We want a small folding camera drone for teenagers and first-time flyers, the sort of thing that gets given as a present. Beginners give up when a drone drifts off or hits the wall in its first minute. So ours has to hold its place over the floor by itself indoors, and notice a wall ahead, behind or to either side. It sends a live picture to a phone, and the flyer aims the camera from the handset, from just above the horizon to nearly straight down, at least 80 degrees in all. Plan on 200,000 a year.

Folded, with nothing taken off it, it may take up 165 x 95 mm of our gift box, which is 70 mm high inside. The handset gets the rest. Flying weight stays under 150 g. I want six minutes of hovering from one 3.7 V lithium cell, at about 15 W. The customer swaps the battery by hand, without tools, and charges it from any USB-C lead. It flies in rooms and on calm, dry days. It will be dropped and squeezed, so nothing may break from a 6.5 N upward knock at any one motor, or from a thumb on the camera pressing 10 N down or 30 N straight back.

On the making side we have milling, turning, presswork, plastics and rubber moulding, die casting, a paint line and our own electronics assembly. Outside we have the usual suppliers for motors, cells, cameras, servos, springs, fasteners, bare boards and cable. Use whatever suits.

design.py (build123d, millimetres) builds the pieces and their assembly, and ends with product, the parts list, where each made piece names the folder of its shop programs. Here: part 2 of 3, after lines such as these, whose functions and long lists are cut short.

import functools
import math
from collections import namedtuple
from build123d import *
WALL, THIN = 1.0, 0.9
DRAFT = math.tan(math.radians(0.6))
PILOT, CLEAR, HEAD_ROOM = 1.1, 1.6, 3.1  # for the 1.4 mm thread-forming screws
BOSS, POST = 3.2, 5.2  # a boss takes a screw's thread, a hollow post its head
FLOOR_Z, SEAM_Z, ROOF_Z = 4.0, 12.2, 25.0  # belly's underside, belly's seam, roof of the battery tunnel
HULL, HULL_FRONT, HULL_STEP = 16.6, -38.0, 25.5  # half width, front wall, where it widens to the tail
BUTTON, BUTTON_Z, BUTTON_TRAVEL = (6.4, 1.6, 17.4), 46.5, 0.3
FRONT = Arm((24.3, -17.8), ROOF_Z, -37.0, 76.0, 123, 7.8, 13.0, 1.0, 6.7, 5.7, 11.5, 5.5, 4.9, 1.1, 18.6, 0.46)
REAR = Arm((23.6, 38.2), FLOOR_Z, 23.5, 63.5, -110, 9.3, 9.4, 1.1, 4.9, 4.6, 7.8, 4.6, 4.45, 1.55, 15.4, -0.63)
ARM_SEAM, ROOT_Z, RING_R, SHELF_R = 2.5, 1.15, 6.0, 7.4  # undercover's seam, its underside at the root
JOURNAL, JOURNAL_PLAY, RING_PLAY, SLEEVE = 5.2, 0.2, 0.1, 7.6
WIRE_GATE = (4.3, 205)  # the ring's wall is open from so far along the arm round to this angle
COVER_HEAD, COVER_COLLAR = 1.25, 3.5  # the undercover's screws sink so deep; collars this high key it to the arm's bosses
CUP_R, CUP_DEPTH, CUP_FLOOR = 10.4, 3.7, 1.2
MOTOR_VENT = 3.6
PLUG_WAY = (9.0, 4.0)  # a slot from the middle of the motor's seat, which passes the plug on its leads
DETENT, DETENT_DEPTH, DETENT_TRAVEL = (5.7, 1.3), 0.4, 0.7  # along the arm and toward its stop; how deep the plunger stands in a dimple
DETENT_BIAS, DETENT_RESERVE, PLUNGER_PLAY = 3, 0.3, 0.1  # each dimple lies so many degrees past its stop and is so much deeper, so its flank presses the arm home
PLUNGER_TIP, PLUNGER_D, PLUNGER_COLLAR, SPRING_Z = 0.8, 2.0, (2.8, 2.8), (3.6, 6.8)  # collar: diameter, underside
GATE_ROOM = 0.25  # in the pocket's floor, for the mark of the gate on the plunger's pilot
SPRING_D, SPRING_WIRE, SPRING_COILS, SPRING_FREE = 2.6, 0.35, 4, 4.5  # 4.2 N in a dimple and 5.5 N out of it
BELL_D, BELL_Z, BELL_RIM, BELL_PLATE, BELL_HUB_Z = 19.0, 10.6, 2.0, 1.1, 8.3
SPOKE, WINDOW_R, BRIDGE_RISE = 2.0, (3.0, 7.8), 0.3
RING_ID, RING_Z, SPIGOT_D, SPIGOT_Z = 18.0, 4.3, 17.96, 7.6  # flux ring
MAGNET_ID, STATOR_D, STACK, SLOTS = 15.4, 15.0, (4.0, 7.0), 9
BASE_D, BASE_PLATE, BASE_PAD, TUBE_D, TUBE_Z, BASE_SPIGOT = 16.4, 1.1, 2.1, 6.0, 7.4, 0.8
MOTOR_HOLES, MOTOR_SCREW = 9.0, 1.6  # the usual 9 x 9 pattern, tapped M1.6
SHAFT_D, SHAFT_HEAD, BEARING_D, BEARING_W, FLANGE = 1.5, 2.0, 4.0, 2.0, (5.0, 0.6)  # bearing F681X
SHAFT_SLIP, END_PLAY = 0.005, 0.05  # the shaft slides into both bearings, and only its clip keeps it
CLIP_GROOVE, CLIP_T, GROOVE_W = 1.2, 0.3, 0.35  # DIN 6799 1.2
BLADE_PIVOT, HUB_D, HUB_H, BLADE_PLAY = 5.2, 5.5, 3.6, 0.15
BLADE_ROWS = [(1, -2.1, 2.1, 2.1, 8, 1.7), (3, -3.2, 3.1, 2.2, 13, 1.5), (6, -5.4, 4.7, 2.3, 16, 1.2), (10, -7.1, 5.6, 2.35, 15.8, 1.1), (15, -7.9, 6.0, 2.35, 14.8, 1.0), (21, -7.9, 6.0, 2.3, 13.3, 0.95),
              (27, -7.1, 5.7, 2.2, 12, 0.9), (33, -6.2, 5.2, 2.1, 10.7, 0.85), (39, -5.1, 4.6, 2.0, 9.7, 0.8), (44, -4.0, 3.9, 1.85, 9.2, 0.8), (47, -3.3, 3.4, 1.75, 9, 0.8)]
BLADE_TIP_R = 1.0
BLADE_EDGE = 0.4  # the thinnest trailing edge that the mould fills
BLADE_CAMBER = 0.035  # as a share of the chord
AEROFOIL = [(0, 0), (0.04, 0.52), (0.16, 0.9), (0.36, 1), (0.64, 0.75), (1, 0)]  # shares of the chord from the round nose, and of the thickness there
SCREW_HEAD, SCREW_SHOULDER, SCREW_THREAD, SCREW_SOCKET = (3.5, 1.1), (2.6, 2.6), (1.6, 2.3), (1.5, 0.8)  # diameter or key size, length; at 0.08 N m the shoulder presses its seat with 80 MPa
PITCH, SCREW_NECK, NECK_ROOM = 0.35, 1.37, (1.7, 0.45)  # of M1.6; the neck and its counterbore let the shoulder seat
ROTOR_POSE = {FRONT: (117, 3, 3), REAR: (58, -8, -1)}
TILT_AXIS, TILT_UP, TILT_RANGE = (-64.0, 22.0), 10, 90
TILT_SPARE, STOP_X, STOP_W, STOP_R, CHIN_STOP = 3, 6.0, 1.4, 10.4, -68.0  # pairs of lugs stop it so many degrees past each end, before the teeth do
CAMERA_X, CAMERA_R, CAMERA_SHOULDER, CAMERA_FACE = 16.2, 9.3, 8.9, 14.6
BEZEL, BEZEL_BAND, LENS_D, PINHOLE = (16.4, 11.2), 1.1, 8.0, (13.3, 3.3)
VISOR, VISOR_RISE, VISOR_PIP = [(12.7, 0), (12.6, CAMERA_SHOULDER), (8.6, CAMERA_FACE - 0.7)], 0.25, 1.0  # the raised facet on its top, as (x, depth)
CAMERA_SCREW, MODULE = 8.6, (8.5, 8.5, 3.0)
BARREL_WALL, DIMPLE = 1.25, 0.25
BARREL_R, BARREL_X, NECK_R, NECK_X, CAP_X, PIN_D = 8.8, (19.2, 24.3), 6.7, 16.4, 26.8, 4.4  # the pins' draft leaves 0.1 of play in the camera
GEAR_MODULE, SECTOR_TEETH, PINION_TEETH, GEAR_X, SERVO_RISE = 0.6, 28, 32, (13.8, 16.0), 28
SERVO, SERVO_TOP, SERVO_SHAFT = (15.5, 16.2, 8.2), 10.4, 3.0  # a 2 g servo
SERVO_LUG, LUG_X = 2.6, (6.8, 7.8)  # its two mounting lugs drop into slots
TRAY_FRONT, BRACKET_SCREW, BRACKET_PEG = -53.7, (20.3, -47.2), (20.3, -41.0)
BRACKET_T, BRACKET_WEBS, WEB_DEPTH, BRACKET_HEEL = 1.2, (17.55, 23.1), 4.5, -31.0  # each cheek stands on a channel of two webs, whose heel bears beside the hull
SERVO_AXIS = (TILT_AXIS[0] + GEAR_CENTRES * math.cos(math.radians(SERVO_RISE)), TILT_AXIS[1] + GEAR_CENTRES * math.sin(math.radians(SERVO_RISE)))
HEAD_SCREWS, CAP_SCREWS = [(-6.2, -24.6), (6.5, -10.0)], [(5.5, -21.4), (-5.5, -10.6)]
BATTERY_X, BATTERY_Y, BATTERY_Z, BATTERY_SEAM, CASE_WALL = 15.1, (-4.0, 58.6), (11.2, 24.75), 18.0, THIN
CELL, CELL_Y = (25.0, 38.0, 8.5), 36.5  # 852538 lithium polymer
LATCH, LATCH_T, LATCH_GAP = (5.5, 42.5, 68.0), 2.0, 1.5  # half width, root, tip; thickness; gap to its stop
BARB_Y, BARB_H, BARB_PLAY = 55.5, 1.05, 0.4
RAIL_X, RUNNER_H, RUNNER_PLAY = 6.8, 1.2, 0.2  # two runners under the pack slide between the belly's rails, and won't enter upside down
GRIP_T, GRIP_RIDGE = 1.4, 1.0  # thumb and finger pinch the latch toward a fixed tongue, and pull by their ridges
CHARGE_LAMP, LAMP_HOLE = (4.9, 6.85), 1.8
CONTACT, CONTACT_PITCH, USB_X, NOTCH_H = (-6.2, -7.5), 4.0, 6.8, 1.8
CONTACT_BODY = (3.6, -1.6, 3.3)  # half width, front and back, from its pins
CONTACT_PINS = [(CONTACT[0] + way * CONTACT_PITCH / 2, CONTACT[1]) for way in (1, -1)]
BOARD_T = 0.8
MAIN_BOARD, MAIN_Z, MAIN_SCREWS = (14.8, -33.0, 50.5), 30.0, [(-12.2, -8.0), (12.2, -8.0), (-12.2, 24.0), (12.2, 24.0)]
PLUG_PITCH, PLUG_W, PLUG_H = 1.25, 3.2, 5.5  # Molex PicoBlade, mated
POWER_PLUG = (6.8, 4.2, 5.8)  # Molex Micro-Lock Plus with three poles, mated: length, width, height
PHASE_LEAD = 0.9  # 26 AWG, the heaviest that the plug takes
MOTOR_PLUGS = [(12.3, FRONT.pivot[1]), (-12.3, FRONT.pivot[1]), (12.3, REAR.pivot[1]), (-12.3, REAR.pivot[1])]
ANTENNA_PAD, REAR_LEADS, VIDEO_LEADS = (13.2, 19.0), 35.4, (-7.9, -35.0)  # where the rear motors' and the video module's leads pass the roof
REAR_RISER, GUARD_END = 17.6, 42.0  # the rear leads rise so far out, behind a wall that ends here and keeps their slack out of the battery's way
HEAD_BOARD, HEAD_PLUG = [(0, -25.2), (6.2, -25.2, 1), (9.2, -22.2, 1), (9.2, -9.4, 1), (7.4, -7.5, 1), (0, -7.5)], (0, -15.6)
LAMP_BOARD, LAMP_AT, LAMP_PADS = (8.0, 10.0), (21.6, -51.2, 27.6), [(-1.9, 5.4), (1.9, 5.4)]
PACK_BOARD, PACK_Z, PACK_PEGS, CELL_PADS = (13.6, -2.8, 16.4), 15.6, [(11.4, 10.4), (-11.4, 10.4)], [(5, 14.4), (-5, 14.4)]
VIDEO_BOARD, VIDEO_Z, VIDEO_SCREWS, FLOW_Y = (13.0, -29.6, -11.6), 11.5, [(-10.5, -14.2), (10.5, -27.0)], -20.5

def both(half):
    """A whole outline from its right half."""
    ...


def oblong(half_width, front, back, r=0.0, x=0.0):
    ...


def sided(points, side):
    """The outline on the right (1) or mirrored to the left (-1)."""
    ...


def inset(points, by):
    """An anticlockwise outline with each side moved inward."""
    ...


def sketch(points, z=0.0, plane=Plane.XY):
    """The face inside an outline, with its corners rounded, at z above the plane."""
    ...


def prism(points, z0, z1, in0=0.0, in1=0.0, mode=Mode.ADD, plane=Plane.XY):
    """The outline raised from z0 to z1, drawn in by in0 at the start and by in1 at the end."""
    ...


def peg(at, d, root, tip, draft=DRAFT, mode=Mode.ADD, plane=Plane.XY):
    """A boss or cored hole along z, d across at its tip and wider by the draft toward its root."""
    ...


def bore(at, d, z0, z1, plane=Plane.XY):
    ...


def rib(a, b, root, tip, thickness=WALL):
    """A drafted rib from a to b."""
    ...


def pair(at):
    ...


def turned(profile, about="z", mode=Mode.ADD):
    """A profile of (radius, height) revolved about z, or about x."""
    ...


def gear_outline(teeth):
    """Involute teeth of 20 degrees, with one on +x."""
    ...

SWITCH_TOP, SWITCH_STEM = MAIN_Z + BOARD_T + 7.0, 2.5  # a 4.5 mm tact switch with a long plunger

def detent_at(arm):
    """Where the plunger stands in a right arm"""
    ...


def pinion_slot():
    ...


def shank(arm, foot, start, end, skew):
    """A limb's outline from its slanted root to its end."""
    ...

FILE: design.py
@functools.cache
def arm_body(arm, wall=0.0):
    """The arm above its seam as one solid, or the room that lies a wall inside it."""
    with BuildPart() as beam:
        root = arm.step + 1.6 * wall
        loft([sketch(shank(arm, arm.foot - 1.1 * wall, root, arm.length, arm.skew), ARM_SEAM), sketch(shank(arm, arm.crest - wall, root + 0.6, arm.length, arm.skew), arm.top - wall * arm.top_wall)], ruled=True)
        if not wall:
            chamfer(beam.faces().sort_by(Axis.Z)[-1].edges().sort_by(Axis.X)[0], 1.0)
            fillet([e for e in beam.faces().sort_by(Axis.Z)[-1].edges() if e.length > 20], 0.6)
        peg((arm.length, 0), 2 * (CUP_R - 0.3 + 1.05 * wall), arm.top + 1, arm.cup_top - 0.4 * wall, 0.38, Mode.SUBTRACT)  # room for the bell
        peg((arm.length, 0), 2 * (CUP_R - 0.3 - 0.7 * (not wall)) + 0.7 * wall, arm.top, ARM_SEAM, mode=Mode.SUBTRACT)
    with BuildPart() as body:
        add(beam.part)
        loft([sketch(shank(arm, arm.neck_foot - wall * arm.neck_wall, 0, arm.step + 7, 0), ARM_SEAM), sketch(shank(arm, arm.neck_crest - wall * arm.neck_wall, 0.1, arm.step + 6.9, 0), arm.neck_top - wall)], ruled=True)
        peg((0, 0), 2 * (RING_R - 0.15 - wall), ARM_SEAM, arm.neck_top - wall, 0.15 / (arm.neck_top - ARM_SEAM))
        if not wall:
            peg((arm.length, 0), 2 * CUP_R - 0.3, ARM_SEAM, arm.cup_top, 0.15 / (arm.cup_top - ARM_SEAM))
    return body.part


def cover_screws(arm):
    return [(arm.step + 8.5, 0), (arm.length - 19, 0)]


def motor_holes(x=0.0):
    return [(x + a * MOTOR_HOLES / 2, b * MOTOR_HOLES / 2) for a in (1, -1) for b in (1, -1)]


def wire_gate(arm):
    """Under its lid the ring is open wherever the leads sweep, so that they only wind on and off the sleeve as the arm folds"""
    (start, end), far, hand = WIRE_GATE, RING_R + 2, int(math.copysign(1, arm.fold))
    outline = [(x, hand * y) for x, y in ((0, 0), (start, start / 2), (start, far), (-far, far), (-far, -far * math.tan(math.radians(end))))][::hand]
    with BuildPart() as gate:
        prism(outline, ARM_SEAM, arm.neck_top - WALL, 0, DRAFT * (arm.neck_top - WALL - ARM_SEAM))
    return gate.part


def gusset(arm):
    """A web from the detent's housing through the neck to the first boss, through which the undercover shares the bending"""
    x, foot, root = cover_screws(arm)[0][0], COVER_COLLAR + 0.2, DETENT[0] + PLUNGER_COLLAR[0] / 2 + 0.2
    with BuildPart() as web:
        rib((root, 0), (x + 9, 0), arm.top, ARM_SEAM, 1.15)
        prism([(root, arm.neck_top - 0.5), (root, ARM_SEAM + 0.1), (x - 7, ARM_SEAM + 0.1), (x - 3, foot), (x + 3, foot), (x + 9, arm.top - 0.5), (arm.step + 2, arm.top - 0.5), (arm.step + 1, arm.neck_top - 0.5)],
              -2, 2, mode=Mode.INTERSECT, plane=Plane.XZ)
    return web.part


@functools.cache
def right_arm(arm):
    seat = arm.cup_top - CUP_DEPTH
    with BuildPart() as part:
        add(arm_body(arm))
        add(arm_body(arm, WALL), mode=Mode.SUBTRACT)
        peg((arm.length, 0), 2 * (CUP_R - 1.25), arm.cup_top, seat, 0.02, Mode.SUBTRACT)
        if arm is REAR:  # the mark near the rear motor
            mark = oblong(2.6, -2.4, 2.4, 0.5, arm.length - 15)
            extrude(sketch(mark, arm.top) - sketch(inset(mark, 0.4), arm.top), 0.15, dir=(0, 0, -1), mode=Mode.SUBTRACT)
            peg((arm.length - 14.4, 0), 0.6, arm.top, arm.top - 0.15, mode=Mode.SUBTRACT)
        # all that follows is inside
        bore((arm.length, 0), 2 * (CUP_R - WALL - 0.05), ARM_SEAM, seat - CUP_FLOOR)
        prism(oblong(2, -arm.foot + 1.3, arm.foot - 1.3, 0, arm.length - CUP_R + 0.5), ARM_SEAM, seat - CUP_FLOOR, mode=Mode.SUBTRACT)
        for at in motor_holes(arm.length):
            bore(at, MOTOR_SCREW + 0.2, ARM_SEAM, seat)
        bore((arm.length, 0), TUBE_D + 0.1, ARM_SEAM, seat)
        with BuildSketch(Plane.XY.offset(seat)):  # the motor's cooling air goes down through these, and the phase wires through the inner one
            with Locations((arm.length, 0)), PolarLocations(6.7, 4):
                RectangleRounded(4.6, 3.6, 0.6)
            with Locations((arm.length - PLUG_WAY[0] / 2, 0)):
                RectangleRounded(*PLUG_WAY, 0.6)
        extrude(amount=ARM_SEAM - seat, mode=Mode.SUBTRACT)
        add(wire_gate(arm), mode=Mode.SUBTRACT)
        peg((0, 0), SLEEVE, arm.neck_top - 0.5, ROOT_Z)
        peg((0, 0), JOURNAL + JOURNAL_PLAY, ROOT_Z, arm.neck_top, mode=Mode.SUBTRACT)
        (x, y), (tower, wall) = detent_at(arm), (PLUNGER_COLLAR[0] / 2 + 1.1, arm.neck_crest - 0.3)
        prism([(x + a * tower, b * y / DETENT[1], r) for a, b, r in ((-1, DETENT[1] - tower - 0.4, 0.5), (1, DETENT[1] - tower - 0.4, 2), (1, wall, 0), (-1, wall, 0))][::int(y / DETENT[1])],
              ARM_SEAM, arm.neck_top - 0.5, 0, -DRAFT * (arm.neck_top - ARM_SEAM))  # houses the detent's spring
        peg((x, y), PLUNGER_COLLAR[0] + PLUNGER_PLAY, ARM_SEAM, SPRING_Z[1], mode=Mode.SUBTRACT)
        bore((x, y), PILOT, SPRING_Z[1], max(arm.neck_top - WALL, SPRING_Z[1] + GATE_ROOM))
        add(gusset(arm))
        if arm is FRONT:  # ties the tall outer boss to the side that the wires leave free
            rib(cover_screws(arm)[1], (cover_screws(arm)[1][0], 0.5 - arm.crest), arm.top - 0.5, arm.top - 5)
        for at in cover_screws(arm):
            peg(at, BOSS, arm.top - 0.5, ARM_SEAM - 0.3)
            bore(at, PILOT, ARM_SEAM - 0.3, ARM_SEAM + 4.6)
    return part.part


@functools.cache
def cover_body(arm, wall=0.0):
    with BuildPart() as body:
        prism(shank(arm, arm.foot - wall, arm.step + 1.2 * wall, arm.length, arm.skew), wall, ARM_SEAM, 0.2, 0)
        peg((arm.length, 0), 2 * (CUP_R - wall - 0.25), ARM_SEAM, wall, 0.25 / (ARM_SEAM - wall))
    return body.part


@functools.cache
def right_cover(arm):
    with BuildPart() as part:
        add(cover_body(arm))
        prism([(x, y + math.copysign(0.1, arm.fold)) for x, y in shank(arm, arm.neck_foot - 0.1, 0, arm.step + 5, 0)], ROOT_Z, ARM_SEAM)  # set back on one side, so that the stop bears on the arm
        peg((0, 0), 2 * RING_R, ROOT_Z, ARM_SEAM, 0)
        add(cover_body(arm, WALL), mode=Mode.SUBTRACT)
        bore((0, 0), SLEEVE + 0.15, 0, ARM_SEAM)
        bore(detent_at(arm), PLUNGER_D + PLUNGER_PLAY, 0, ARM_SEAM)
        for at in motor_holes(arm.length):  # these let the cooling air out, and a driver in to the motor's screws
            bore(at, MOTOR_VENT, 0, WALL)
        for at in cover_screws(arm):
            peg(at, POST + 0.1, WALL, COVER_COLLAR, 0)
            bore(at, HEAD_ROOM - 0.1, 0, COVER_HEAD)
            bore(at, CLEAR, 0, ARM_SEAM)
            bore(at, BOSS + 0.15, ARM_SEAM - 0.3, COVER_COLLAR)
    return part.part


def make_detent_plunger():  # z as in its arm; the collar keeps it in, and the pilot stops it before the spring is solid
    tip, r, (collar, under), pilot, top = WALL - DETENT_DEPTH, PLUNGER_D / 2, PLUNGER_COLLAR, SPRING_D / 2 - SPRING_WIRE - 0.12, SPRING_Z[1] - DETENT_TRAVEL
    with BuildPart() as plunger:
        turned([(0, tip), (PLUNGER_TIP / 2, tip), (r, tip + r - PLUNGER_TIP / 2), (r, under), (collar / 2, under), (collar / 2, SPRING_Z[0]), (pilot, SPRING_Z[0]), (pilot - 0.03, top), (0, top)])
    return plunger.part


def make_detent_spring():  # as fitted
    r, length = SPRING_D / 2, SPRING_Z[1] - SPRING_Z[0]
    with BuildPart() as spring:
        turned([(r - SPRING_WIRE, 0), (r, 0), (r, length), (r - SPRING_WIRE, length)])
    return spring.part


def mirrored(piece):
    with BuildPart() as part:
        add(piece)
        mirror(about=Plane.XZ, mode=Mode.REPLACE)
    return part.part


def make_front_right_arm():
    return right_arm(FRONT)


def make_front_left_arm():
    return mirrored(right_arm(FRONT))


def make_rear_right_arm():
    return right_arm(REAR)


def make_rear_left_arm():
    return mirrored(right_arm(REAR))


def make_front_right_cover():
    return right_cover(FRONT)


def make_front_left_cover():
    return mirrored(right_cover(FRONT))


def make_rear_right_cover():
    return right_cover(REAR)


def make_rear_left_cover():
    return mirrored(right_cover(REAR))


# ---- Motors and propellers
BASE_HOLES = [(x * MOTOR_HOLES / math.sqrt(2), y * MOTOR_HOLES / math.sqrt(2)) for x, y in ((1, 0), (0, 1), (-1, 0), (0, -1))]  # the base stands at 45 degrees to its arm


def base_windows():
    with BuildSketch() as windows:
        with PolarLocations(6.4, 4, 45):
            RectangleRounded(4.4, 4.6, 1.2)
        with PolarLocations(8.2, 4, 45):
            Rectangle(2, 4.6)
    return windows.sketch


def make_motor_base():
    tube = TUBE_D / 2
    with BuildPart() as base:
        peg((0, 0), BASE_D - 0.1, 0, BASE_PLATE, 0.05 / BASE_PLATE)
        for at in BASE_HOLES:
            peg(at, 3.3, BASE_PLATE, BASE_PAD, 0.05)
        turned([(0, -BASE_SPIGOT), (tube - 0.2, -BASE_SPIGOT), (tube, -BASE_SPIGOT + 0.2), (tube, 0.5), (4.0, 0.5), (4.0, BASE_PLATE), (3.58, BASE_PLATE + 0.4),
                (3.45, STACK[0]), (tube, STACK[0]), (tube, TUBE_Z - 0.2), (tube - 0.2, TUBE_Z), (0, TUBE_Z)])
        extrude(base_windows(), BASE_PLATE, mode=Mode.SUBTRACT)
        bore((0, 0), BEARING_D, -BASE_SPIGOT, TUBE_Z)
        for at in BASE_HOLES:
            bore(at, MOTOR_SCREW, 0, BASE_PAD)
    return base.part


def bell_windows():
    with BuildSketch() as windows:
        Circle(WINDOW_R[1])
        Circle(WINDOW_R[0], mode=Mode.SUBTRACT)
        Rectangle(SPOKE, BELL_D, mode=Mode.SUBTRACT)
        Rectangle(BELL_D, 2 * SPOKE, mode=Mode.SUBTRACT)
        fillet(windows.vertices(), 0.4)
    return windows.sketch


def make_bell():
    r, under, pilot = BELL_D / 2, BELL_Z - BELL_PLATE, SPIGOT_D / 2
    seat = [(pilot - 0.15, SPIGOT_Z), (pilot, SPIGOT_Z + 0.15), (pilot, BELL_Z - BELL_RIM), (r, BELL_Z - BELL_RIM)]
    with BuildPart() as bell:
        turned([(0, BELL_HUB_Z), (2.2, BELL_HUB_Z), (2.3, under), (WINDOW_R[1] + 0.05, under), (WINDOW_R[1] + 0.15, SPIGOT_Z), *seat, (r - 0.04, BELL_Z - BRIDGE_RISE - 0.3), (r - 0.7, BELL_Z), (0, BELL_Z)])
        for x in (BLADE_PIVOT, -BLADE_PIVOT):
            peg((x, 0), 3.5, under, BELL_HUB_Z, 0.08)
        extrude(Pos(0, 0, under) * bell_windows(), BELL_PLATE, mode=Mode.SUBTRACT)
        with BuildSketch(Plane.XY.offset(BELL_Z)):  # the bridge that carries the blades stands above the rim and the cross spokes
            Circle(r)
            SlotOverall(2 * (BLADE_PIVOT + SPOKE + 0.4), 2 * SPOKE - 0.4, mode=Mode.SUBTRACT)
            Circle(WINDOW_R[0] - 0.5, mode=Mode.SUBTRACT)
        extrude(amount=-BRIDGE_RISE, mode=Mode.SUBTRACT)
        bore((0, 0), SHAFT_HEAD, BELL_HUB_Z, BELL_Z)
        for x in (BLADE_PIVOT, -BLADE_PIVOT):
            bore((x, 0), SCREW_THREAD[0], BELL_HUB_Z, BELL_Z)
            bore((x, 0), NECK_ROOM[0], BELL_Z - NECK_ROOM[1], BELL_Z)
    return bell.part


def make_flux_ring():
    with BuildPart() as ring:
        turned([(RING_ID / 2, RING_Z), (BELL_D / 2, RING_Z), (BELL_D / 2, BELL_Z - BELL_RIM), (RING_ID / 2, BELL_Z - BELL_RIM)])
    return ring.part


def make_magnet_ring():
    with BuildPart() as ring:
        turned([(MAGNET_ID / 2, RING_Z + 0.1), (SPIGOT_D / 2, RING_Z + 0.1), (SPIGOT_D / 2, SPIGOT_Z), (MAGNET_ID / 2, SPIGOT_Z)])
        with BuildSketch(Plane.XY.offset(RING_Z)):  # notches between its twelve poles
            with PolarLocations(MAGNET_ID / 2, 12):
                Rectangle(1.2, 0.7)
        extrude(amount=SPIGOT_Z - RING_Z, mode=Mode.SUBTRACT)
    return ring.part


BEARING_TOP, BEARING_BOTTOM = TUBE_Z + FLANGE[1], -BASE_SPIGOT - FLANGE[1]
CLIP_Z = BEARING_BOTTOM - END_PLAY - CLIP_T
SHAFT_END = CLIP_Z - 0.7


def make_shaft():
    r, head, groove = (SHAFT_D - SHAFT_SLIP) / 2, SHAFT_HEAD / 2, CLIP_GROOVE / 2
    with BuildPart() as shaft:
        turned([(0, SHAFT_END), (r - 0.15, SHAFT_END), (r, SHAFT_END + 0.15), (r, CLIP_Z), (groove, CLIP_Z), (groove, CLIP_Z + GROOVE_W), (r, CLIP_Z + GROOVE_W),
                (r, BEARING_TOP), (head, BEARING_TOP), (head, BELL_Z - 0.2), (head - 0.15, BELL_Z), (0, BELL_Z)])
    return shaft.part


def make_stator_core():
    with BuildPart() as core:
        with BuildSketch(Plane.XY.offset(STACK[0])):
            Circle(STATOR_D / 2)
            Circle(STATOR_D / 2 - 0.7, mode=Mode.SUBTRACT)
            with PolarLocations(STATOR_D / 2, SLOTS, 180 / SLOTS):
                Rectangle(2, 1.0, mode=Mode.SUBTRACT)
            with PolarLocations(5.3, SLOTS):
                Rectangle(3.4, 1.3)
            Circle(3.9)
            Circle(TUBE_D / 2 + 0.02, mode=Mode.SUBTRACT)
        extrude(amount=STACK[1] - STACK[0])
    return core.part


def make_stator_winding():
    middle, high = sum(STACK) / 2, STACK[1] - STACK[0] + 2
    with BuildPart() as coil:
        loft([sketch(oblong(half, middle - high / 2 + sink, middle + high / 2 - sink, 1.1), x, Plane.YZ) for x, half, sink in ((4.0, 1.3, 0.3), (5.2, 1.7, 0), (6.5, 1.85, 0.2))], ruled=True)
        prism(oblong(0.66, STACK[0] - 0.01, STACK[1] + 0.01), 3.5, 7, mode=Mode.SUBTRACT, plane=Plane.YZ)
    with BuildPart() as winding:
        with PolarLocations(0, SLOTS):
            add(coil.part)
        turned([(4.1, STACK[0] - 0.6), (4.6, STACK[0] - 0.6), (4.6, STACK[0] - 0.2), (4.1, STACK[0] - 0.2)])  # the links from coil to coil
    return winding.part


def make_bearing_outer():  # z = 0 at the flange's outer face
    with BuildPart() as ring:
        turned([(1.2, -0.15), (1.6, -0.15), (1.6, 0), (FLANGE[0] / 2, 0), (FLANGE[0] / 2, -FLANGE[1]), (BEARING_D / 2, -FLANGE[1]), (BEARING_D / 2, 0.1 - BEARING_W), (BEARING_D / 2 - 0.1, -BEARING_W), (1.2, -BEARING_W)])
    return ring.part


def make_bearing_inner():
    with BuildPart() as ring:
        turned([(SHAFT_D / 2, 0), (1.16, 0), (1.16, -BEARING_W), (SHAFT_D / 2, -BEARING_W)])
    return ring.part


def make_clip():
    with BuildPart() as clip:
        with BuildSketch():
            Circle(1.45)
            Circle(CLIP_GROOVE / 2, mode=Mode.SUBTRACT)
            with Locations((1, 0)):
                Rectangle(2, 1.01, mode=Mode.SUBTRACT)
        extrude(amount=CLIP_T)
    return clip.part


def camber_point(row, share):
    """The point of a section's camber line at a share of the chord from the leading edge."""
    x, trailing, leading, height, pitch, _ = row
    y, camber = leading - share * (leading - trailing), BLADE_CAMBER * (leading - trailing) * min(x / 9, 1)
    return Vector(x, y, height + y * math.tan(math.radians(pitch)) + 4 * camber * share * (1 - share))


def blade_section(row):
    """An aerofoil with a round nose and a thin trailing edge."""
    steps = [math.sqrt(share) for share, _ in AEROFOIL]
    faces = [[camber_point(row, share) + Vector(0, 0, way * max(full * row[5], share * BLADE_EDGE) / 2) for share, full in AEROFOIL] for way in (1, -1)]
    return Face(Wire([*(Edge.make_spline(points, parameters=steps) for points in faces), Edge.make_line(faces[0][-1], faces[1][-1])]))


@functools.cache
def make_anticlockwise_blade():
    r, seat = HUB_D / 2, SCREW_SHOULDER[1] - BLADE_PLAY
    with BuildPart() as blade:
        loft([blade_section(row) for row in BLADE_ROWS])
        tip, trailing, leading = BLADE_ROWS[-1][:3]
        prism([(0, -12), (tip - 4, -12), (tip - 4, trailing - 1.6), (tip - 0.1, trailing + 0.1, BLADE_TIP_R), (tip - 0.1, leading - 0.1, BLADE_TIP_R), (tip - 4, leading + 1.4), (tip - 4, 12), (0, 12)], -2, 8, mode=Mode.INTERSECT)
        turned([(0, 0), (r - 0.05, 0, 0.2), (r, 2.1), (r - 0.03, HUB_H, 0.4), (0, HUB_H)])
        bore((0, 0), SCREW_SHOULDER[0] + 0.2, 0, HUB_H)
        bore((0, 0), SCREW_HEAD[0] + 0.2, seat, HUB_H + 1)
    return blade.part


def make_clockwise_blade():
    return mirrored(make_anticlockwise_blade())


def make_blade_screw():  # z = 0 where its shoulder bottoms on the bell
    (head, head_h), (shoulder, shoulder_h), (thread, thread_l) = SCREW_HEAD, SCREW_SHOULDER, SCREW_THREAD
    top = shoulder_h + head_h
    with BuildPart() as screw:
        turned([(0, -thread_l), (thread / 2 - 0.2, -thread_l), (thread / 2, 0.2 - thread_l), (thread / 2, -PITCH), (SCREW_NECK / 2, -PITCH), (SCREW_NECK / 2, 0),
                (shoulder / 2, 0), (shoulder / 2, shoulder_h), (head / 2, shoulder_h), (head / 2, top, 0.3), (0, top)])
        with BuildSketch(Plane.XY.offset(top)):
            RegularPolygon(SCREW_SOCKET[0] / 2, 6, major_radius=False)
        extrude(amount=-SCREW_SOCKET[1], mode=Mode.SUBTRACT)
    return screw.part


# ---- Camera and its tilt drive
LENS_WAY = Plane.XZ  # its z runs along the line of sight
MODULE_SEAT, MODULE_GAP = CAMERA_FACE - 3.4, 0.3  # the module is bonded on its seat, and the rib behind it stands so far off
SECTOR_SPAN, SECTOR_ROOT = (-9, 2), GEAR_MODULE * (SECTOR_TEETH / 2 - 1.25)  # teeth, counted from the one that faces the pinion


def camera_section(half_width, half_height, corner):
    return oblong(half_width, -half_height, half_height, corner)


@functools.cache
def camera_nose(wall=0.0):
    with BuildPart() as body:
        rows = [(0, CAMERA_X, CAMERA_R, 2.5), (CAMERA_SHOULDER - 0.3 * wall, CAMERA_X - 0.12, CAMERA_R - 0.12, 3.0), (CAMERA_FACE - 2.2 - 0.5 * wall, CAMERA_X - 1.6, CAMERA_R - 1.4, 3.6),
                (CAMERA_FACE - 0.5 - 0.9 * wall, 11.4, 7.3, 2.6)]
        loft([sketch(camera_section(x - wall, z - wall, corner - wall), depth, LENS_WAY) for depth, x, z, corner in rows], ruled=True)
        if not wall:
            prism(camera_section(10.9, 7.0, 2.2), CAMERA_FACE - 0.6, CAMERA_FACE, 0, 0.6, plane=LENS_WAY)  # the face plate
    return body.part

def make_camera_front():
    with BuildPart() as visor:
        add(camera_nose(-VISOR_RISE))
        prism(both([(x, -depth) for x, depth in VISOR])[::-1], CAMERA_R - 2.2, CAMERA_R + 1, mode=Mode.INTERSECT)
    with BuildPart() as front:
        add([camera_nose(), visor.part])
        peg((0, CAMERA_R - 0.45), VISOR_PIP, CAMERA_SHOULDER - 1, CAMERA_SHOULDER + 1.7, plane=LENS_WAY)
        add(camera_nose(1.12 * WALL), mode=Mode.SUBTRACT)
        prism(camera_section(BEZEL[0] / 2 + 0.05, BEZEL[1] / 2 + 0.05, 1.25), CAMERA_FACE - 0.4, CAMERA_FACE, mode=Mode.SUBTRACT, plane=LENS_WAY)
        bore(PINHOLE, 0.9, CAMERA_SHOULDER, CAMERA_FACE, LENS_WAY)
        # all that follows is inside
        prism(camera_section(MODULE[0] / 2 + 1.3, MODULE[1] / 2 + 1.3, 0.8), MODULE_SEAT - 1.5, CAMERA_FACE - 1.2, 0.05, 0, plane=LENS_WAY)
        prism(camera_section(MODULE[0] / 2 + 0.1, MODULE[1] / 2 + 0.1, 0), MODULE_SEAT - 1.5, MODULE_SEAT, mode=Mode.SUBTRACT, plane=LENS_WAY)
        peg((0, 0), LENS_D + 0.1, MODULE_SEAT, CAMERA_FACE, mode=Mode.SUBTRACT, plane=LENS_WAY)
        for at in pair((CAMERA_SCREW, 0)):
            peg(at, BOSS, CAMERA_FACE - 1.2, -0.4, plane=LENS_WAY)
            bore(at, PILOT, -0.4, 5, LENS_WAY)
        bore((0, 0), PIN_D, -CAMERA_X - 1, -CAMERA_X + 3, Plane.YZ)
        bore((0, 0), PIN_D, CAMERA_X - 3, CAMERA_X + 1, Plane.YZ)
    return front.part


@functools.cache
def camera_drum(wall=0.0):
    with BuildPart() as body:
        peg((0, 0), 2 * (CAMERA_R - wall), -CAMERA_X, CAMERA_X, 0, plane=Plane.YZ)
        if wall:  # the room narrows under the sector's teeth
            step = GEAR_X[0] - 0.4 - wall
            turned([(SECTOR_ROOT - wall, step), (CAMERA_R, step - 0.3), (CAMERA_R, CAMERA_X), (SECTOR_ROOT - wall, CAMERA_X)], "x", Mode.SUBTRACT)
        prism(camera_section(CAMERA_X - wall, CAMERA_R + 1 - wall, 0), -CAMERA_R - 1, 0, 0.15, 0, Mode.INTERSECT, LENS_WAY)
    return body.part


def sector_gaps():
    """The room between the teeth that are sunk into the drum's right end"""
    with BuildSketch() as gaps:
        Polygon((0, 0), *(tuple(Vector(2 * CAMERA_R, 0).rotate(Axis.Z, 360 * k / SECTOR_TEETH))[:2] for k in range(SECTOR_SPAN[0], SECTOR_SPAN[1] + 1)), align=None)
        add(gear_outline(SECTOR_TEETH), mode=Mode.SUBTRACT)
    return gaps.sketch


def stop_lugs():
    """Under the drum; they meet the bracket's tongues when the camera is tilted down past its range"""
    tilt, tongue = math.radians(TILT_RANGE + TILT_SPARE - TILT_UP), ROOF_Z - BRACKET_T - TILT_AXIS[1]
    face = lambda z: ((tongue - z * math.cos(tilt)) / math.sin(tilt), z)
    with BuildPart() as lugs:
        for x in (STOP_X, -STOP_X):
            prism(oblong(STOP_W / 2, -STOP_R - 0.05, 1 - CAMERA_R, 0, x), 0, -4, 0, 4 * DRAFT, plane=LENS_WAY)
        prism([(0, -STOP_R - 1), face(-STOP_R - 1), face(2 - CAMERA_R), (0, 2 - CAMERA_R)], -CAMERA_X, CAMERA_X, mode=Mode.INTERSECT, plane=Plane.YZ)
    return lugs.part


def make_camera_back():
    with BuildPart() as back:
        add([camera_drum(), stop_lugs()])
        extrude(Plane.YZ.offset(GEAR_X[0] - 0.4).location * Rot(0, 0, SERVO_RISE + TILT_UP) * sector_gaps(), 3, dir=(1, 0, 0), mode=Mode.SUBTRACT)
        add(camera_drum(1.08 * WALL), mode=Mode.SUBTRACT)
        for at in pair((CAMERA_SCREW, 0)):
            peg(at, POST, 0.5 - CAMERA_R, 0, plane=LENS_WAY)
            peg(at, HEAD_ROOM, -CAMERA_R - 1, -0.4 - WALL, mode=Mode.SUBTRACT, plane=LENS_WAY)
            bore(at, CLEAR, -2, 0, LENS_WAY)
            bore(at, BOSS + 0.15, -0.4, 0, LENS_WAY)
        prism(camera_section(0.52, 1.6, 0), 0.5 - CAMERA_R, MODULE_SEAT - MODULE[2] - MODULE_GAP, -0.17, 0, plane=LENS_WAY)  # backs the module in a crash
        prism(oblong(3.6, -5.9, -4.5, 0.4), -CAMERA_R, -4, mode=Mode.SUBTRACT, plane=LENS_WAY)  # the ribbon leaves here
        bore((0, 0), PIN_D, -CAMERA_X - 1, -CAMERA_X + 3, Plane.YZ)
        bore((0, 0), PIN_D, CAMERA_X - 3, CAMERA_X + 1, Plane.YZ)
    return back.part


def make_bezel():
    with BuildPart() as bezel:
        frame = camera_section(BEZEL[0] / 2, BEZEL[1] / 2, 1.2)
        prism(frame, CAMERA_FACE - 0.4, CAMERA_FACE + 0.6, 0.05, 0, plane=LENS_WAY)
        prism(frame, CAMERA_FACE - 0.4, CAMERA_FACE + 0.6, BEZEL_BAND - 0.05, BEZEL_BAND, Mode.SUBTRACT, LENS_WAY)
    return bezel.part


def make_camera_module():  # z = 0 at the shoulder of its holder, looking along +z
    with BuildPart() as module:
        Box(*MODULE, align=(Align.CENTER, Align.CENTER, Align.MAX))
        turned([(0, 0), (LENS_D / 2, 0), (LENS_D / 2, 3.4), (LENS_D / 2 - 0.3, 3.7), (3.1, 3.7), (2.6, 3.1), (2.6, 2.4), (0, 2.4)])
    return module.part


def make_camera_lens():
    with BuildPart() as lens:
        turned([(0, 2.4), (2.6, 2.4), (2.6, 3.0), (1.3, 3.6, 5), (0, 3.6)])
    return lens.part


def barrel_core(side):
    """The hollow of a cheek"""
    with BuildPart() as core:
        profile = [(0, NECK_X - 0.1), (PIN_D / 2 + 0.03, NECK_X - 0.1), (PIN_D / 2 + 0.03, NECK_X + 2.4), (PIN_D / 2 + 1, NECK_X + 2.4), (PIN_D / 2 + 1.05, NECK_X + 1.1), (NECK_R - 1.05, NECK_X + 1.2),
                   (NECK_R - 1.0, BARREL_X[0] + WALL), (BARREL_R - BARREL_WALL - 0.05, BARREL_X[0] + WALL), (BARREL_R - BARREL_WALL, BARREL_X[1]), (0, BARREL_X[1])]
        turned([(r, side * x) for r, x in profile], "x")
    return core.part


def pinion_guard(wall=0.0):
    """The room in the bracket's trough that covers the pinion, or the trough's outside"""
    (left, _, _), (right, _, _) = pinion_slot()[:2]
    (y, z), reach = (a - b for a, b in zip(SERVO_AXIS, TILT_AXIS)), GEAR_MODULE * (PINION_TEETH / 2 + 1) + 0.5 + wall
    front, top = TRAY_FRONT + 0.4 - TILT_AXIS[0] - (not wall), ROOF_Z - TILT_AXIS[1] - 0.6 * bool(wall)
    with BuildPart() as guard:
        prism(oblong((right - left) / 2 + wall, front, HULL_FRONT - 0.5 - TILT_AXIS[0], 0, (left + right) / 2), z - reach, top, 0.07, 0)
        peg((y, z), 2 * reach, 0, CAP_X, 0, Mode.INTERSECT, Plane.YZ)
    return guard.part


def bracket_plate():
    """The outline that lies under the lower shell, with a heel beside the hull and a tongue for the camera's stop on each side"""
    front, back, heel = (y - TILT_AXIS[0] for y in (TRAY_FRONT + 0.4, HULL_FRONT - 0.4, BRACKET_HEEL))
    inner, outer, tongue = BRACKET_WEBS[0] - BRACKET_T / 2 + 0.1, BRACKET_WEBS[1] + BRACKET_T / 2, CAMERA_R + 0.2
    return both([(STOP_X - 1.5, front), (STOP_X - 1.5, tongue), (STOP_X + 1.5, tongue), (STOP_X + 1.5, front), (inner, front), (inner, 5.8), (BARREL_X[0] + 0.4, 5.8), (BARREL_X[0] + 0.4, 7.9), (outer, 7.9), (outer, back, 1),
                 (BRACKET_SCREW[0], back + 2), (BRACKET_SCREW[0], heel, 1), (inner, heel), (inner, back)])


def cheek_channel(side):
    """Two webs under the plate carry a cheek back past its screw, and a buttress over it bears on the shell's front wall"""
    under, (inner, outer) = ROOF_Z - TILT_AXIS[1] - BRACKET_T, BRACKET_WEBS
    wall, screw, back, heel = (y - TILT_AXIS[0] for y in (TRAY_FRONT - 0.05, BRACKET_SCREW[1], HULL_FRONT - 1.4, BRACKET_HEEL))
    with BuildPart() as channel:
        for x, start, end in ((inner, 3.5, heel), (outer, 5.5, back)):
            with BuildPart() as web:
                rib((side * x, start), (side * x, end - 0.1), under, -WEB_DEPTH, WALL)
                prism([(start, -WEB_DEPTH), (wall, -WEB_DEPTH), (screw + 2, under - 4), (end, under - 0.8), (end, under), (start, under)], -CAP_X, CAP_X, mode=Mode.INTERSECT, plane=Plane.YZ)
            add(web.part)
        for x0, x1, r in ((inner, BARREL_X[0] + 0.4, NECK_R), (BARREL_X[0] + 0.4, outer, BARREL_R)):  # these square the cheek off between its middle and the plate
            prism(sided([(x0, r - 1), (x1, r - 1), (x1, r), (x0, r)], side), 0, under, 0, -DRAFT * under)
        rib((side * outer, 3.5), (side * outer, wall - 0.1), under + BRACKET_T, BARREL_R - 0.8, WALL)
    return channel.part


def make_camera_bracket():  # its origin is the middle of the tilt axis
    under = ROOF_Z - TILT_AXIS[1]
    front, back = TRAY_FRONT + 0.4 - TILT_AXIS[0], HULL_FRONT - 0.4 - TILT_AXIS[0]
    with BuildPart() as hollows:
        for side in (1, -1):
            with BuildSketch(Plane.XY.offset(3)):
                with Locations((side * 21.7, -4.8)):
                    Ellipse(1.6, 2.5)
            extrude(amount=8)
        peg((0, 0), 2 * (BARREL_R - DIMPLE), -30, 30, 0, Mode.SUBTRACT, Plane.YZ)
    with BuildPart() as bracket:
        prism(bracket_plate(), under - BRACKET_T, under)
        for side in (1, -1):
            turned([(r, side * x) for r, x in ((0, NECK_X), (PIN_D / 2 + 0.8, NECK_X), (NECK_R - 0.3, NECK_X + 0.2), (NECK_R, NECK_X + 0.5), (NECK_R, BARREL_X[0] - 0.1), (BARREL_R - 0.3, BARREL_X[0]),
                                               (BARREL_R, BARREL_X[0] + 0.3), (BARREL_R, BARREL_X[1]), (0, BARREL_X[1]))], "x")
            add(cheek_channel(side))
            add(barrel_core(side), mode=Mode.SUBTRACT)
            bore((side * BRACKET_SCREW[0], BRACKET_SCREW[1] - TILT_AXIS[0]), CLEAR, under - 2, under)
        add(hollows.part, mode=Mode.SUBTRACT)
        # all that follows is under the nose
        for at in pair((BRACKET_PEG[0], BRACKET_PEG[1] - TILT_AXIS[0])):
            peg(at, CLEAR - 0.1, under, under + WALL, 0.1)
        prism(oblong(12, front + 3, back - 3, 2, -2), under - BRACKET_T, under, mode=Mode.SUBTRACT)
        add(pinion_guard(0.95))
        add(pinion_guard(), mode=Mode.SUBTRACT)
    return bracket.part


def make_cheek_cap():  # its z runs outward along the tilt axis, from the camera's middle
    rim, pin, pilot = BARREL_X[1], PIN_D / 2, BARREL_R - BARREL_WALL - 0.03
    with BuildPart() as cap:
        turned([(0, CAP_X), (BARREL_R - 2.6, CAP_X, 0.5), (BARREL_R - 0.1, rim + 0.4), (BARREL_R - 0.1, rim), (pilot, rim), (pilot - 0.02, rim - 1.0), (pilot - 0.2, rim - 1.3), (pilot - WALL, rim - 1.3),
                (pilot - WALL - 0.05, rim + 0.7), (BARREL_R - 3.0, CAP_X - WALL), (pin + 0.3, CAP_X - WALL), (pin + 0.2, NECK_X + 2.6), (pin, NECK_X + 2.6), (pin - 0.06, CAMERA_X - 2.0), (pin - 0.4, CAMERA_X - 2.4),
                (pin - 0.95, CAMERA_X - 2.4), (pin - 1.07, CAP_X - WALL), (0, CAP_X - WALL)])
    return cap.part


def d_shape(d):
    """A shaft or bore with one flat."""
    with BuildSketch() as shape:
        Circle(d / 2)
        with Locations((0, d - 0.35)):
            Rectangle(d, d, mode=Mode.SUBTRACT)
    return shape.sketch


def make_pinion():
    web, rim = GEAR_X[1] - 1.0, GEAR_MODULE * (PINION_TEETH - 2.5) - 2
    with BuildPart() as pinion:
        extrude(Pos(0, 0, GEAR_X[0]) * Rot(0, 0, SERVO_RISE + 180 + 180 / PINION_TEETH) * gear_outline(PINION_TEETH), GEAR_X[1] - GEAR_X[0], dir=(0, 0, 1))
        bore((0, 0), rim, GEAR_X[0], web)
        peg((0, 0), SERVO_SHAFT + 2.1, web, SERVO_TOP + 1.6)
        extrude(Pos(0, 0, SERVO_TOP + 1.6) * d_shape(SERVO_SHAFT), web - SERVO_TOP - 1.6, mode=Mode.SUBTRACT)
        bore((0, 0), 1.8, GEAR_X[0], GEAR_X[1])
        with BuildSketch(Plane.XY.offset(web)):
            with PolarLocations(5.4, 6, 30):
                Circle(1.9)
        extrude(amount=1, mode=Mode.SUBTRACT)
    return pinion.part


def make_servo_case():  # its z is the output's axis
    with BuildPart() as case:
        prism([(-4.1, -SERVO[2] / 2, 0.5), (SERVO[1] - 4.1, -SERVO[2] / 2, 0.5), (SERVO[1] - 4.1, SERVO[2] / 2, 0.5), (-4.1, SERVO[2] / 2, 0.5)], SERVO_TOP - SERVO[0], SERVO_TOP)
        prism([(x, y * SERVO[2] / 2, 0.5) for x, y in ((-4.1 - SERVO_LUG, -1), (SERVO[1] - 4.1 + SERVO_LUG, -1), (SERVO[1] - 4.1 + SERVO_LUG, 1), (-4.1 - SERVO_LUG, 1))], *LUG_X)
        for x in (-4.1 - SERVO_LUG / 2, SERVO[1] - 4.1 + SERVO_LUG / 2):
            bore((x, 0), 1.4, *LUG_X)
        peg((0, 0), 6.6, SERVO_TOP, SERVO_TOP + 1.3, 0)
        bore((0, 0), SERVO_SHAFT + 0.1, SERVO_TOP - 2, SERVO_TOP + 1.3)
    return case.part


def make_servo_output():
    with BuildPart() as output:
        peg((0, 0), SERVO_SHAFT, SERVO_TOP - 1.95, GEAR_X[1] - 1.0, 0)
        prism(oblong(2, SERVO_SHAFT / 2 - 0.35, 3), SERVO_TOP + 1.5, GEAR_X[1], mode=Mode.SUBTRACT)
        bore((0, 0), 1.6, GEAR_X[1] - 5.8, GEAR_X[1])
    return output.part


# ---- Battery
def case_outline():
    return oblong(BATTERY_X, *BATTERY_Y, 1.6)


def case_notches():
    """For the blade socket, and for a USB-C receptacle (shell 8.94 x 3.26)."""
    return [oblong(half, BATTERY_Y[0] - 1, BATTERY_Y[0] + 1.5, 0, x) for x, half in ((CONTACT[0], 4.15), (USB_X, 4.75))]


def case_half(far):
    """A half of the battery case from its seam to the far face."""
    way = math.copysign(1, far - BATTERY_SEAM)
    lean = DRAFT * abs(far - BATTERY_SEAM)
    loft([sketch(case_outline(), BATTERY_SEAM), sketch(inset(case_outline(), lean), far - 0.4 * way), sketch(inset(case_outline(), lean + 0.4), far)], ruled=True)
    prism(case_outline(), BATTERY_SEAM, far - way * CASE_WALL, CASE_WALL, CASE_WALL + lean, Mode.SUBTRACT)
    for notch in case_notches():
        prism(notch, BATTERY_SEAM, BATTERY_SEAM + way * NOTCH_H, mode=Mode.SUBTRACT)


def latch_outline(start):
    half, _, tip = LATCH
    return [(-half, start), (half, start), (half, tip, 1.5), (-half, tip, 1.5)]


def make_battery_tray():
    floor, wall = BATTERY_Z[0] + CASE_WALL, BATTERY_X - CASE_WALL
    with BuildPart() as tray:
        case_half(BATTERY_Z[0])
        for side in (1, -1):
            for y in (CELL_Y - 13, CELL_Y + 13):  # these centre the cell and locate the lid
                rib((side * (CELL[0] / 2 + 0.2), y), (side * (wall + 0.3), y), floor, BATTERY_SEAM)
                prism(oblong(0.65, y - WALL / 2, y + WALL / 2, 0, side * (wall - 0.75)), BATTERY_SEAM, BATTERY_SEAM + 1.4)
            rib((side * 12.6, 1.0), (side * (wall + 0.3), 1.0), floor, PACK_Z)
        prism(oblong(LATCH[0] + 0.7, BATTERY_Y[1] - WALL, BATTERY_Y[1]), BATTERY_SEAM, BATTERY_Z[1] - LATCH_T - LATCH_GAP, 0, 0.03)  # shuts the case under the latch, and stops it
        for side in (1, -1):  # the runners, whose noses turn in
            x, nose = RAIL_X - WALL / 2 - RUNNER_PLAY, BATTERY_Y[0] + 0.8
            runner = [(x - 1.9, nose), (x - 1, nose), (x, nose + 3), (x, BATTERY_Y[1] - 0.8), (x - THIN, BATTERY_Y[1] - 0.8), (x - THIN, nose + 3)]
            prism(sided(runner, side), BATTERY_Z[0] - RUNNER_H, BATTERY_Z[0])
        prism(latch_outline(BATTERY_Y[1] - 0.5), BATTERY_SEAM - GRIP_T, BATTERY_SEAM)  # the finger's tongue
        rib((1 - LATCH[0], LATCH[2] - 0.9), (LATCH[0] - 1, LATCH[2] - 0.9), BATTERY_SEAM - GRIP_T, BATTERY_SEAM - GRIP_T - GRIP_RIDGE)
        for at in PACK_PEGS:
            peg(at, 2.4, floor, PACK_Z)
            peg(at, 1.3, PACK_Z, PACK_Z + BOARD_T + 0.4, 0)
    return tray.part


def latch_slot():
    half, root, _ = LATCH
    with BuildPart() as slot:
        for x in (half + 0.5, -half - 0.5):
            prism(oblong(0.5, root, BATTERY_Y[1] + 1, 0.45, x), BATTERY_Z[1] - CASE_WALL - 0.1, BATTERY_Z[1] + 0.1)
        prism(oblong(half + 1, BATTERY_Y[1] - 1.5, BATTERY_Y[1] + 1), BATTERY_SEAM - 0.1, BATTERY_Z[1] + 0.1, -DRAFT * 7, 0)
    return slot.part


def make_battery_lid():
    half, root, tip = LATCH
    top, under = BATTERY_Z[1], BATTERY_Z[1] - CASE_WALL
    with BuildPart() as lid:
        case_half(top)
        add(latch_slot(), mode=Mode.SUBTRACT)
        prism(latch_outline(root - 2.5), top - LATCH_T, top)  # the latch with its thumb tab
        rib((0.5 - BATTERY_X, root - 1.2), (BATTERY_X - 0.5, root - 1.2), under, under - 2.2)  # carries the latch's root to the walls, and leaves the cell room to swell
        rib((1 - half, tip - 0.9), (half - 1, tip - 0.9), top, top + GRIP_RIDGE)
        prism([(BARB_Y - 3.2, top), (BARB_Y, top), (BARB_Y, top + BARB_H), (BARB_Y - 0.6, top + BARB_H)], -3, 3, plane=Plane.YZ)
        bore(CHARGE_LAMP, LAMP_HOLE, under, top)  # the charge lamp shows through this
        for side in (1, -1):  # these hold the board down
            rib((side * 12.6, 0.2), (side * 12.6, 1.8), under, PACK_Z + BOARD_T)
        for x, wall, inward in ((0, BATTERY_Y[0], 1), (10, BATTERY_Y[1], -1), (-10, BATTERY_Y[1], -1)):  # these locate it lengthwise
            rib((x, wall + 0.6 * inward), (x, wall + 2.2 * inward), under, BATTERY_SEAM)
            rib((x, wall + (CASE_WALL + 0.1) * inward), (x, wall + 2.2 * inward), BATTERY_SEAM, BATTERY_SEAM - 1.2)
    return lid.part


def make_cell():
    with BuildPart() as cell:
        Box(*CELL, align=(Align.CENTER, Align.CENTER, Align.MIN))
        fillet(cell.edges().filter_by(Axis.Y), 1.2)
    return cell.part


POLES, BLADE_T = (CONTACT_PITCH / 2, -CONTACT_PITCH / 2), 0.4


def make_socket_fork():  # z = 0 on its board, the socket's mouth at y = 0
    with BuildPart() as fork:
        prism(oblong(0.5, 0.6, 7), 0.5, 2.7)
        prism(oblong(BLADE_T / 2, 0.6, 5.5), 0.5, 2.7, mode=Mode.SUBTRACT)
        prism(oblong(1, 7, 7.4), 0, 2.7)
        prism(oblong(1, 7, 9.2), 0, 0.3)  # its solder tail
    return fork.part


def make_battery_socket():
    with BuildPart() as socket:
        prism(oblong(4, 0, 7), 0, 3.2)
        for x in POLES:
            prism(oblong(0.5, 0, 7, 0, x), 0.5, 2.7, mode=Mode.SUBTRACT)
    return socket.part


def make_contact_blade():  # its origin lies on its solder pin, at the height of the blade
    with BuildPart() as blade:
        prism(oblong(BLADE_T / 2, 0, BATTERY_Y[0] - CONTACT[1] + 5), -0.8, 0.8)
        peg((0, 0), 1.2, -0.8, MAIN_Z + BOARD_T + 1 - BATTERY_SEAM, 0)
    return blade.part


def make_battery_contact():  # its origin lies between its pins
    with BuildPart() as contact:
        half, front, back = CONTACT_BODY
        prism(oblong(*CONTACT_BODY), -2, MAIN_Z - BATTERY_SEAM)
        prism(oblong(half - 0.8, 1.3, back), 2, MAIN_Z - BATTERY_SEAM, mode=Mode.SUBTRACT)
        add([Pos(x, 0) * make_contact_blade() for x in POLES], mode=Mode.SUBTRACT)
    return contact.part


# ---- Boards and bought electrics
def bare_board(outline, holes):
    with BuildPart() as board:
        prism(outline, 0, BOARD_T)
        for at, d in holes:
            bore(at, d, 0, BOARD_T)
    return board.part


def make_main_board():
    return bare_board(oblong(*MAIN_BOARD, 1.5), [*((at, CLEAR) for at in MAIN_SCREWS), *((at, 1.4) for at in CONTACT_PINS)])


def make_head_board():
    return bare_board(both(HEAD_BOARD), [(at, CLEAR) for at in CAP_SCREWS])


def make_lamp_board():
    return bare_board(oblong(LAMP_BOARD[0] / 2, 0, LAMP_BOARD[1], 0.5), [(at, 0.7) for at in LAMP_PADS])


def make_pack_board():
    return bare_board(oblong(*PACK_BOARD, 1.0), [(at, 1.5) for at in PACK_PEGS])


def make_plug(pins):  # header and plug, mated; z = 0 on the board
    half = (pins - 1) * PLUG_PITCH / 2 + 1.5
    with BuildPart() as plug:
        prism(oblong(half, -PLUG_W / 2, PLUG_W / 2), 0, 4.2)
        prism(oblong(half - 0.4, -PLUG_W / 2 + 0.3, PLUG_W / 2 - 0.3), 4.2, PLUG_H)
        prism(oblong(0.4, PLUG_W / 2 - 0.3, PLUG_W / 2), 4.2, PLUG_H)  # its key
    return plug.part


def make_motor_plug():  # header and plug, mated; z = 0 on the board
    length, width, height = POWER_PLUG
    with BuildPart() as plug:
        prism(oblong(length / 2, -width / 2, width / 2), 0, 4.3)
        prism(oblong(length / 2 - 0.7, -width / 2 + 0.6, width / 2 - 1.2), 4.3, height)
        prism(oblong(1.2, width / 2 - 1.2, width / 2), 4.3, height)  # its latch, which keys it
    return plug.part


def make_switch():
    with BuildPart() as switch:
        prism(oblong(2.25, -2.25, 2.25, 0.3), 0, 3.0)
        bore((0, 0), SWITCH_STEM + 0.1, 1.7 - BUTTON_TRAVEL, 3.0)
    return switch.part


def make_switch_plunger():
    with BuildPart() as plunger:
        peg((0, 0), SWITCH_STEM, 1.7, SWITCH_TOP - MAIN_Z - BOARD_T, 0)
    return plunger.part


def make_video_module():
    half, front, back = VIDEO_BOARD
    with BuildPart() as module:
        add(bare_board(oblong(half, front, back, 1), [(at, CLEAR) for at in VIDEO_SCREWS]))
        prism(oblong(6.5, front + 4.5, back - 4.5, 0.5, 1.5), BOARD_T, BOARD_T + 1.8)  # shield can
        for start in (front + 0.3, back - 3.8):  # sockets for the two ribbons, both on top
            prism(oblong(4.5, start, start + 3.5), BOARD_T, BOARD_T + 1.4)
        prism(oblong(1.6, front + 4.5, front + 11, 0, -9.5), BOARD_T, BOARD_T + 3.4)  # plug of the lead to the main board
    return module.part


def make_screw(length, d=1.4, head=(2.7, 1.16), point=1.12):
    """A pan head screw with a cross recess, pointing down."""
    r, tip = head[0] / 2, 0.15 if point > 1 else d / 2 - point
    with BuildPart() as screw:
        turned([(0, -length), (tip, -length), (d / 2, point - length), (d / 2, 0), (r, 0), (r, head[1], 0.55), (0, head[1])])
        for x, y in ((0.75, 0.18), (0.18, 0.75)):
            prism(oblong(x, -y, y), head[1] - 0.6, head[1], mode=Mode.SUBTRACT)
    return screw.part


# ---- Places
CORNERS = [(FRONT, 1), (FRONT, -1), (REAR, 1), (REAR, -1)]
CORNER_NAMES = ["front right", "front left", "rear right", "rear left"]
SPIN = [-1, 1, 1, -1]  # anticlockwise from above is positive
UP = Rot(180, 0, 0)  # turns a screw to point up
ABOUT_X = Plane.YZ.location  # lays a piece's z along x
CAMERA_AT = Pos(0, *TILT_AXIS) * Rot(-TILT_UP, 0, 0)
SERVO_AT = Pos(0, *SERVO_AXIS) * ABOUT_X
MAIN_TOP = MAIN_Z + BOARD_T


def arm_at(k):
    arm, side = CORNERS[k]
    return Pos(side * arm.pivot[0], arm.pivot[1], arm.z) * Rot(0, 0, 90 - side * (90 - arm.heading))


def plunger_at(k):
    arm, side = CORNERS[k]
    x, y = detent_at(arm)
    return arm_at(k) * Pos(x, side * y)


def motor_at(k):
    arm = CORNERS[k][0]
    return arm_at(k) * Pos(arm.length, 0, arm.cup_top - CUP_DEPTH)


def rotor_at(k):
    arm, side = CORNERS[k]
    return Pos(motor_at(k).position) * Rot(0, 0, 90 - side * (ROTOR_POSE[arm][0] - 90))


def pivot_at(k, which):
    return rotor_at(k) * Rot(0, 0, 180 * which) * Pos(BLADE_PIVOT, 0, BELL_Z)


def blade_at(k, which):
    arm, side = CORNERS[k]
    return pivot_at(k, which) * Pos(0, 0, BLADE_PLAY / 3) * Rot(0, 0, -side * ROTOR_POSE[arm][1 + which])


def bearings_at(k):
    return [motor_at(k) * Pos(0, 0, BEARING_TOP), motor_at(k) * Pos(0, 0, BEARING_BOTTOM) * UP]


def lamp_at(side):
    return Pos(side * LAMP_AT[0], LAMP_AT[1] + BOARD_T, LAMP_AT[2]) * Rot(90, 0, 0)


def screws_up(places, z):
    return [Pos(*at, z) * UP for at in places]


# ---- Wiring
def lead(d, finish, stations):
    """A cable through (body, point, direction) stations."""
    return {"d": d, "finish": finish, "through": [[body, [round(v, 3) for v in Vector(point)], [round(v, 4) for v in Vector(way).normalized()]] for body, point, way in stations]}


def placed(body, place, stations):
    turn = Rot(*place.orientation)
    return [(body, (place * Pos(*point)).position, (turn * Pos(*way)).position) for point, way in stations]


def phase_lead(k, phase):
    """From the winding down through the motor's seat, along the arm, loosely round the sleeve, and in a slack loop to its plug; the loop takes up the 8 mm that folding unwinds."""
    arm, side = CORNERS[k]
    hand, seat, off = side * math.copysign(1, arm.fold), arm.cup_top - CUP_DEPTH, phase - 1
    step = (PHASE_LEAD + 0.1) * off
    low, high, level = (1.7, 6.0 + step, 6.0 + step) if arm is FRONT else (3.1, 5.1 + step, 4.4 + step)
    flat, back, up, down, mouth = step * hand, (-1, 0, 0), (0, 0, 1), (0, 0, -1), math.radians(55)
    inside = [((arm.length - 5.6, flat, seat + STACK[0] - 0.9), down), ((arm.length - 5.6, flat, low + 2.8), down), ((arm.length - 8.4, flat, low), back), ((arm.length - 10.5, flat, low), back),
              ((arm.length - 19, 2.4 * hand, high), back), ((arm.step + 6, 2.4 * hand, high), back), ((5.6, 2.1 * hand, level), back),
              ((4.37 * math.cos(mouth), 4.37 * hand * math.sin(mouth), level), (-math.sin(mouth), hand * math.cos(mouth), 0))]
    (x, y), z, top, bend = (abs(MOTOR_PLUGS[k][0]), MOTOR_PLUGS[k][1]), arm.z + level, MAIN_TOP + POWER_PLUG[2], 3 * PHASE_LEAD + 0.2
    pin = y - PLUG_PITCH * off
    if arm is FRONT:
        loop = [((x + 2.6, y + 4.9, z + 2.0), (-1, -0.1, 0.1)), ((x - 2.2, y + 4.7, z + 2.2), (-1, -0.15, 0)), ((x - 2 * bend, pin + 1.2, top), (0, -0.5, 1)), ((x - bend, pin, top + bend), (1, -0.1, 0))]
    else:
        riser = REAR_LEADS - PLUG_PITCH * off
        loop = [((REAR_RISER - 0.3, riser - 1.1, z + 4), (-0.1, 0.35, 1)), ((REAR_RISER, riser, ROOF_Z), up), ((REAR_RISER, riser, top + 1), up),
                (((x + REAR_RISER) / 2, (riser + pin) / 2, top + 1 + bend), (x - REAR_RISER, pin - riser, 0)), ((x, pin, top + 1), down)]
    return lead(PHASE_LEAD, "black rubber", placed(f"{CORNER_NAMES[k]} arm", arm_at(k), inside) + [("body", (side * p[0], *p[1:]), (side * w[0], *w[1:])) for p, w in (*loop, ((x, pin, top), down))])
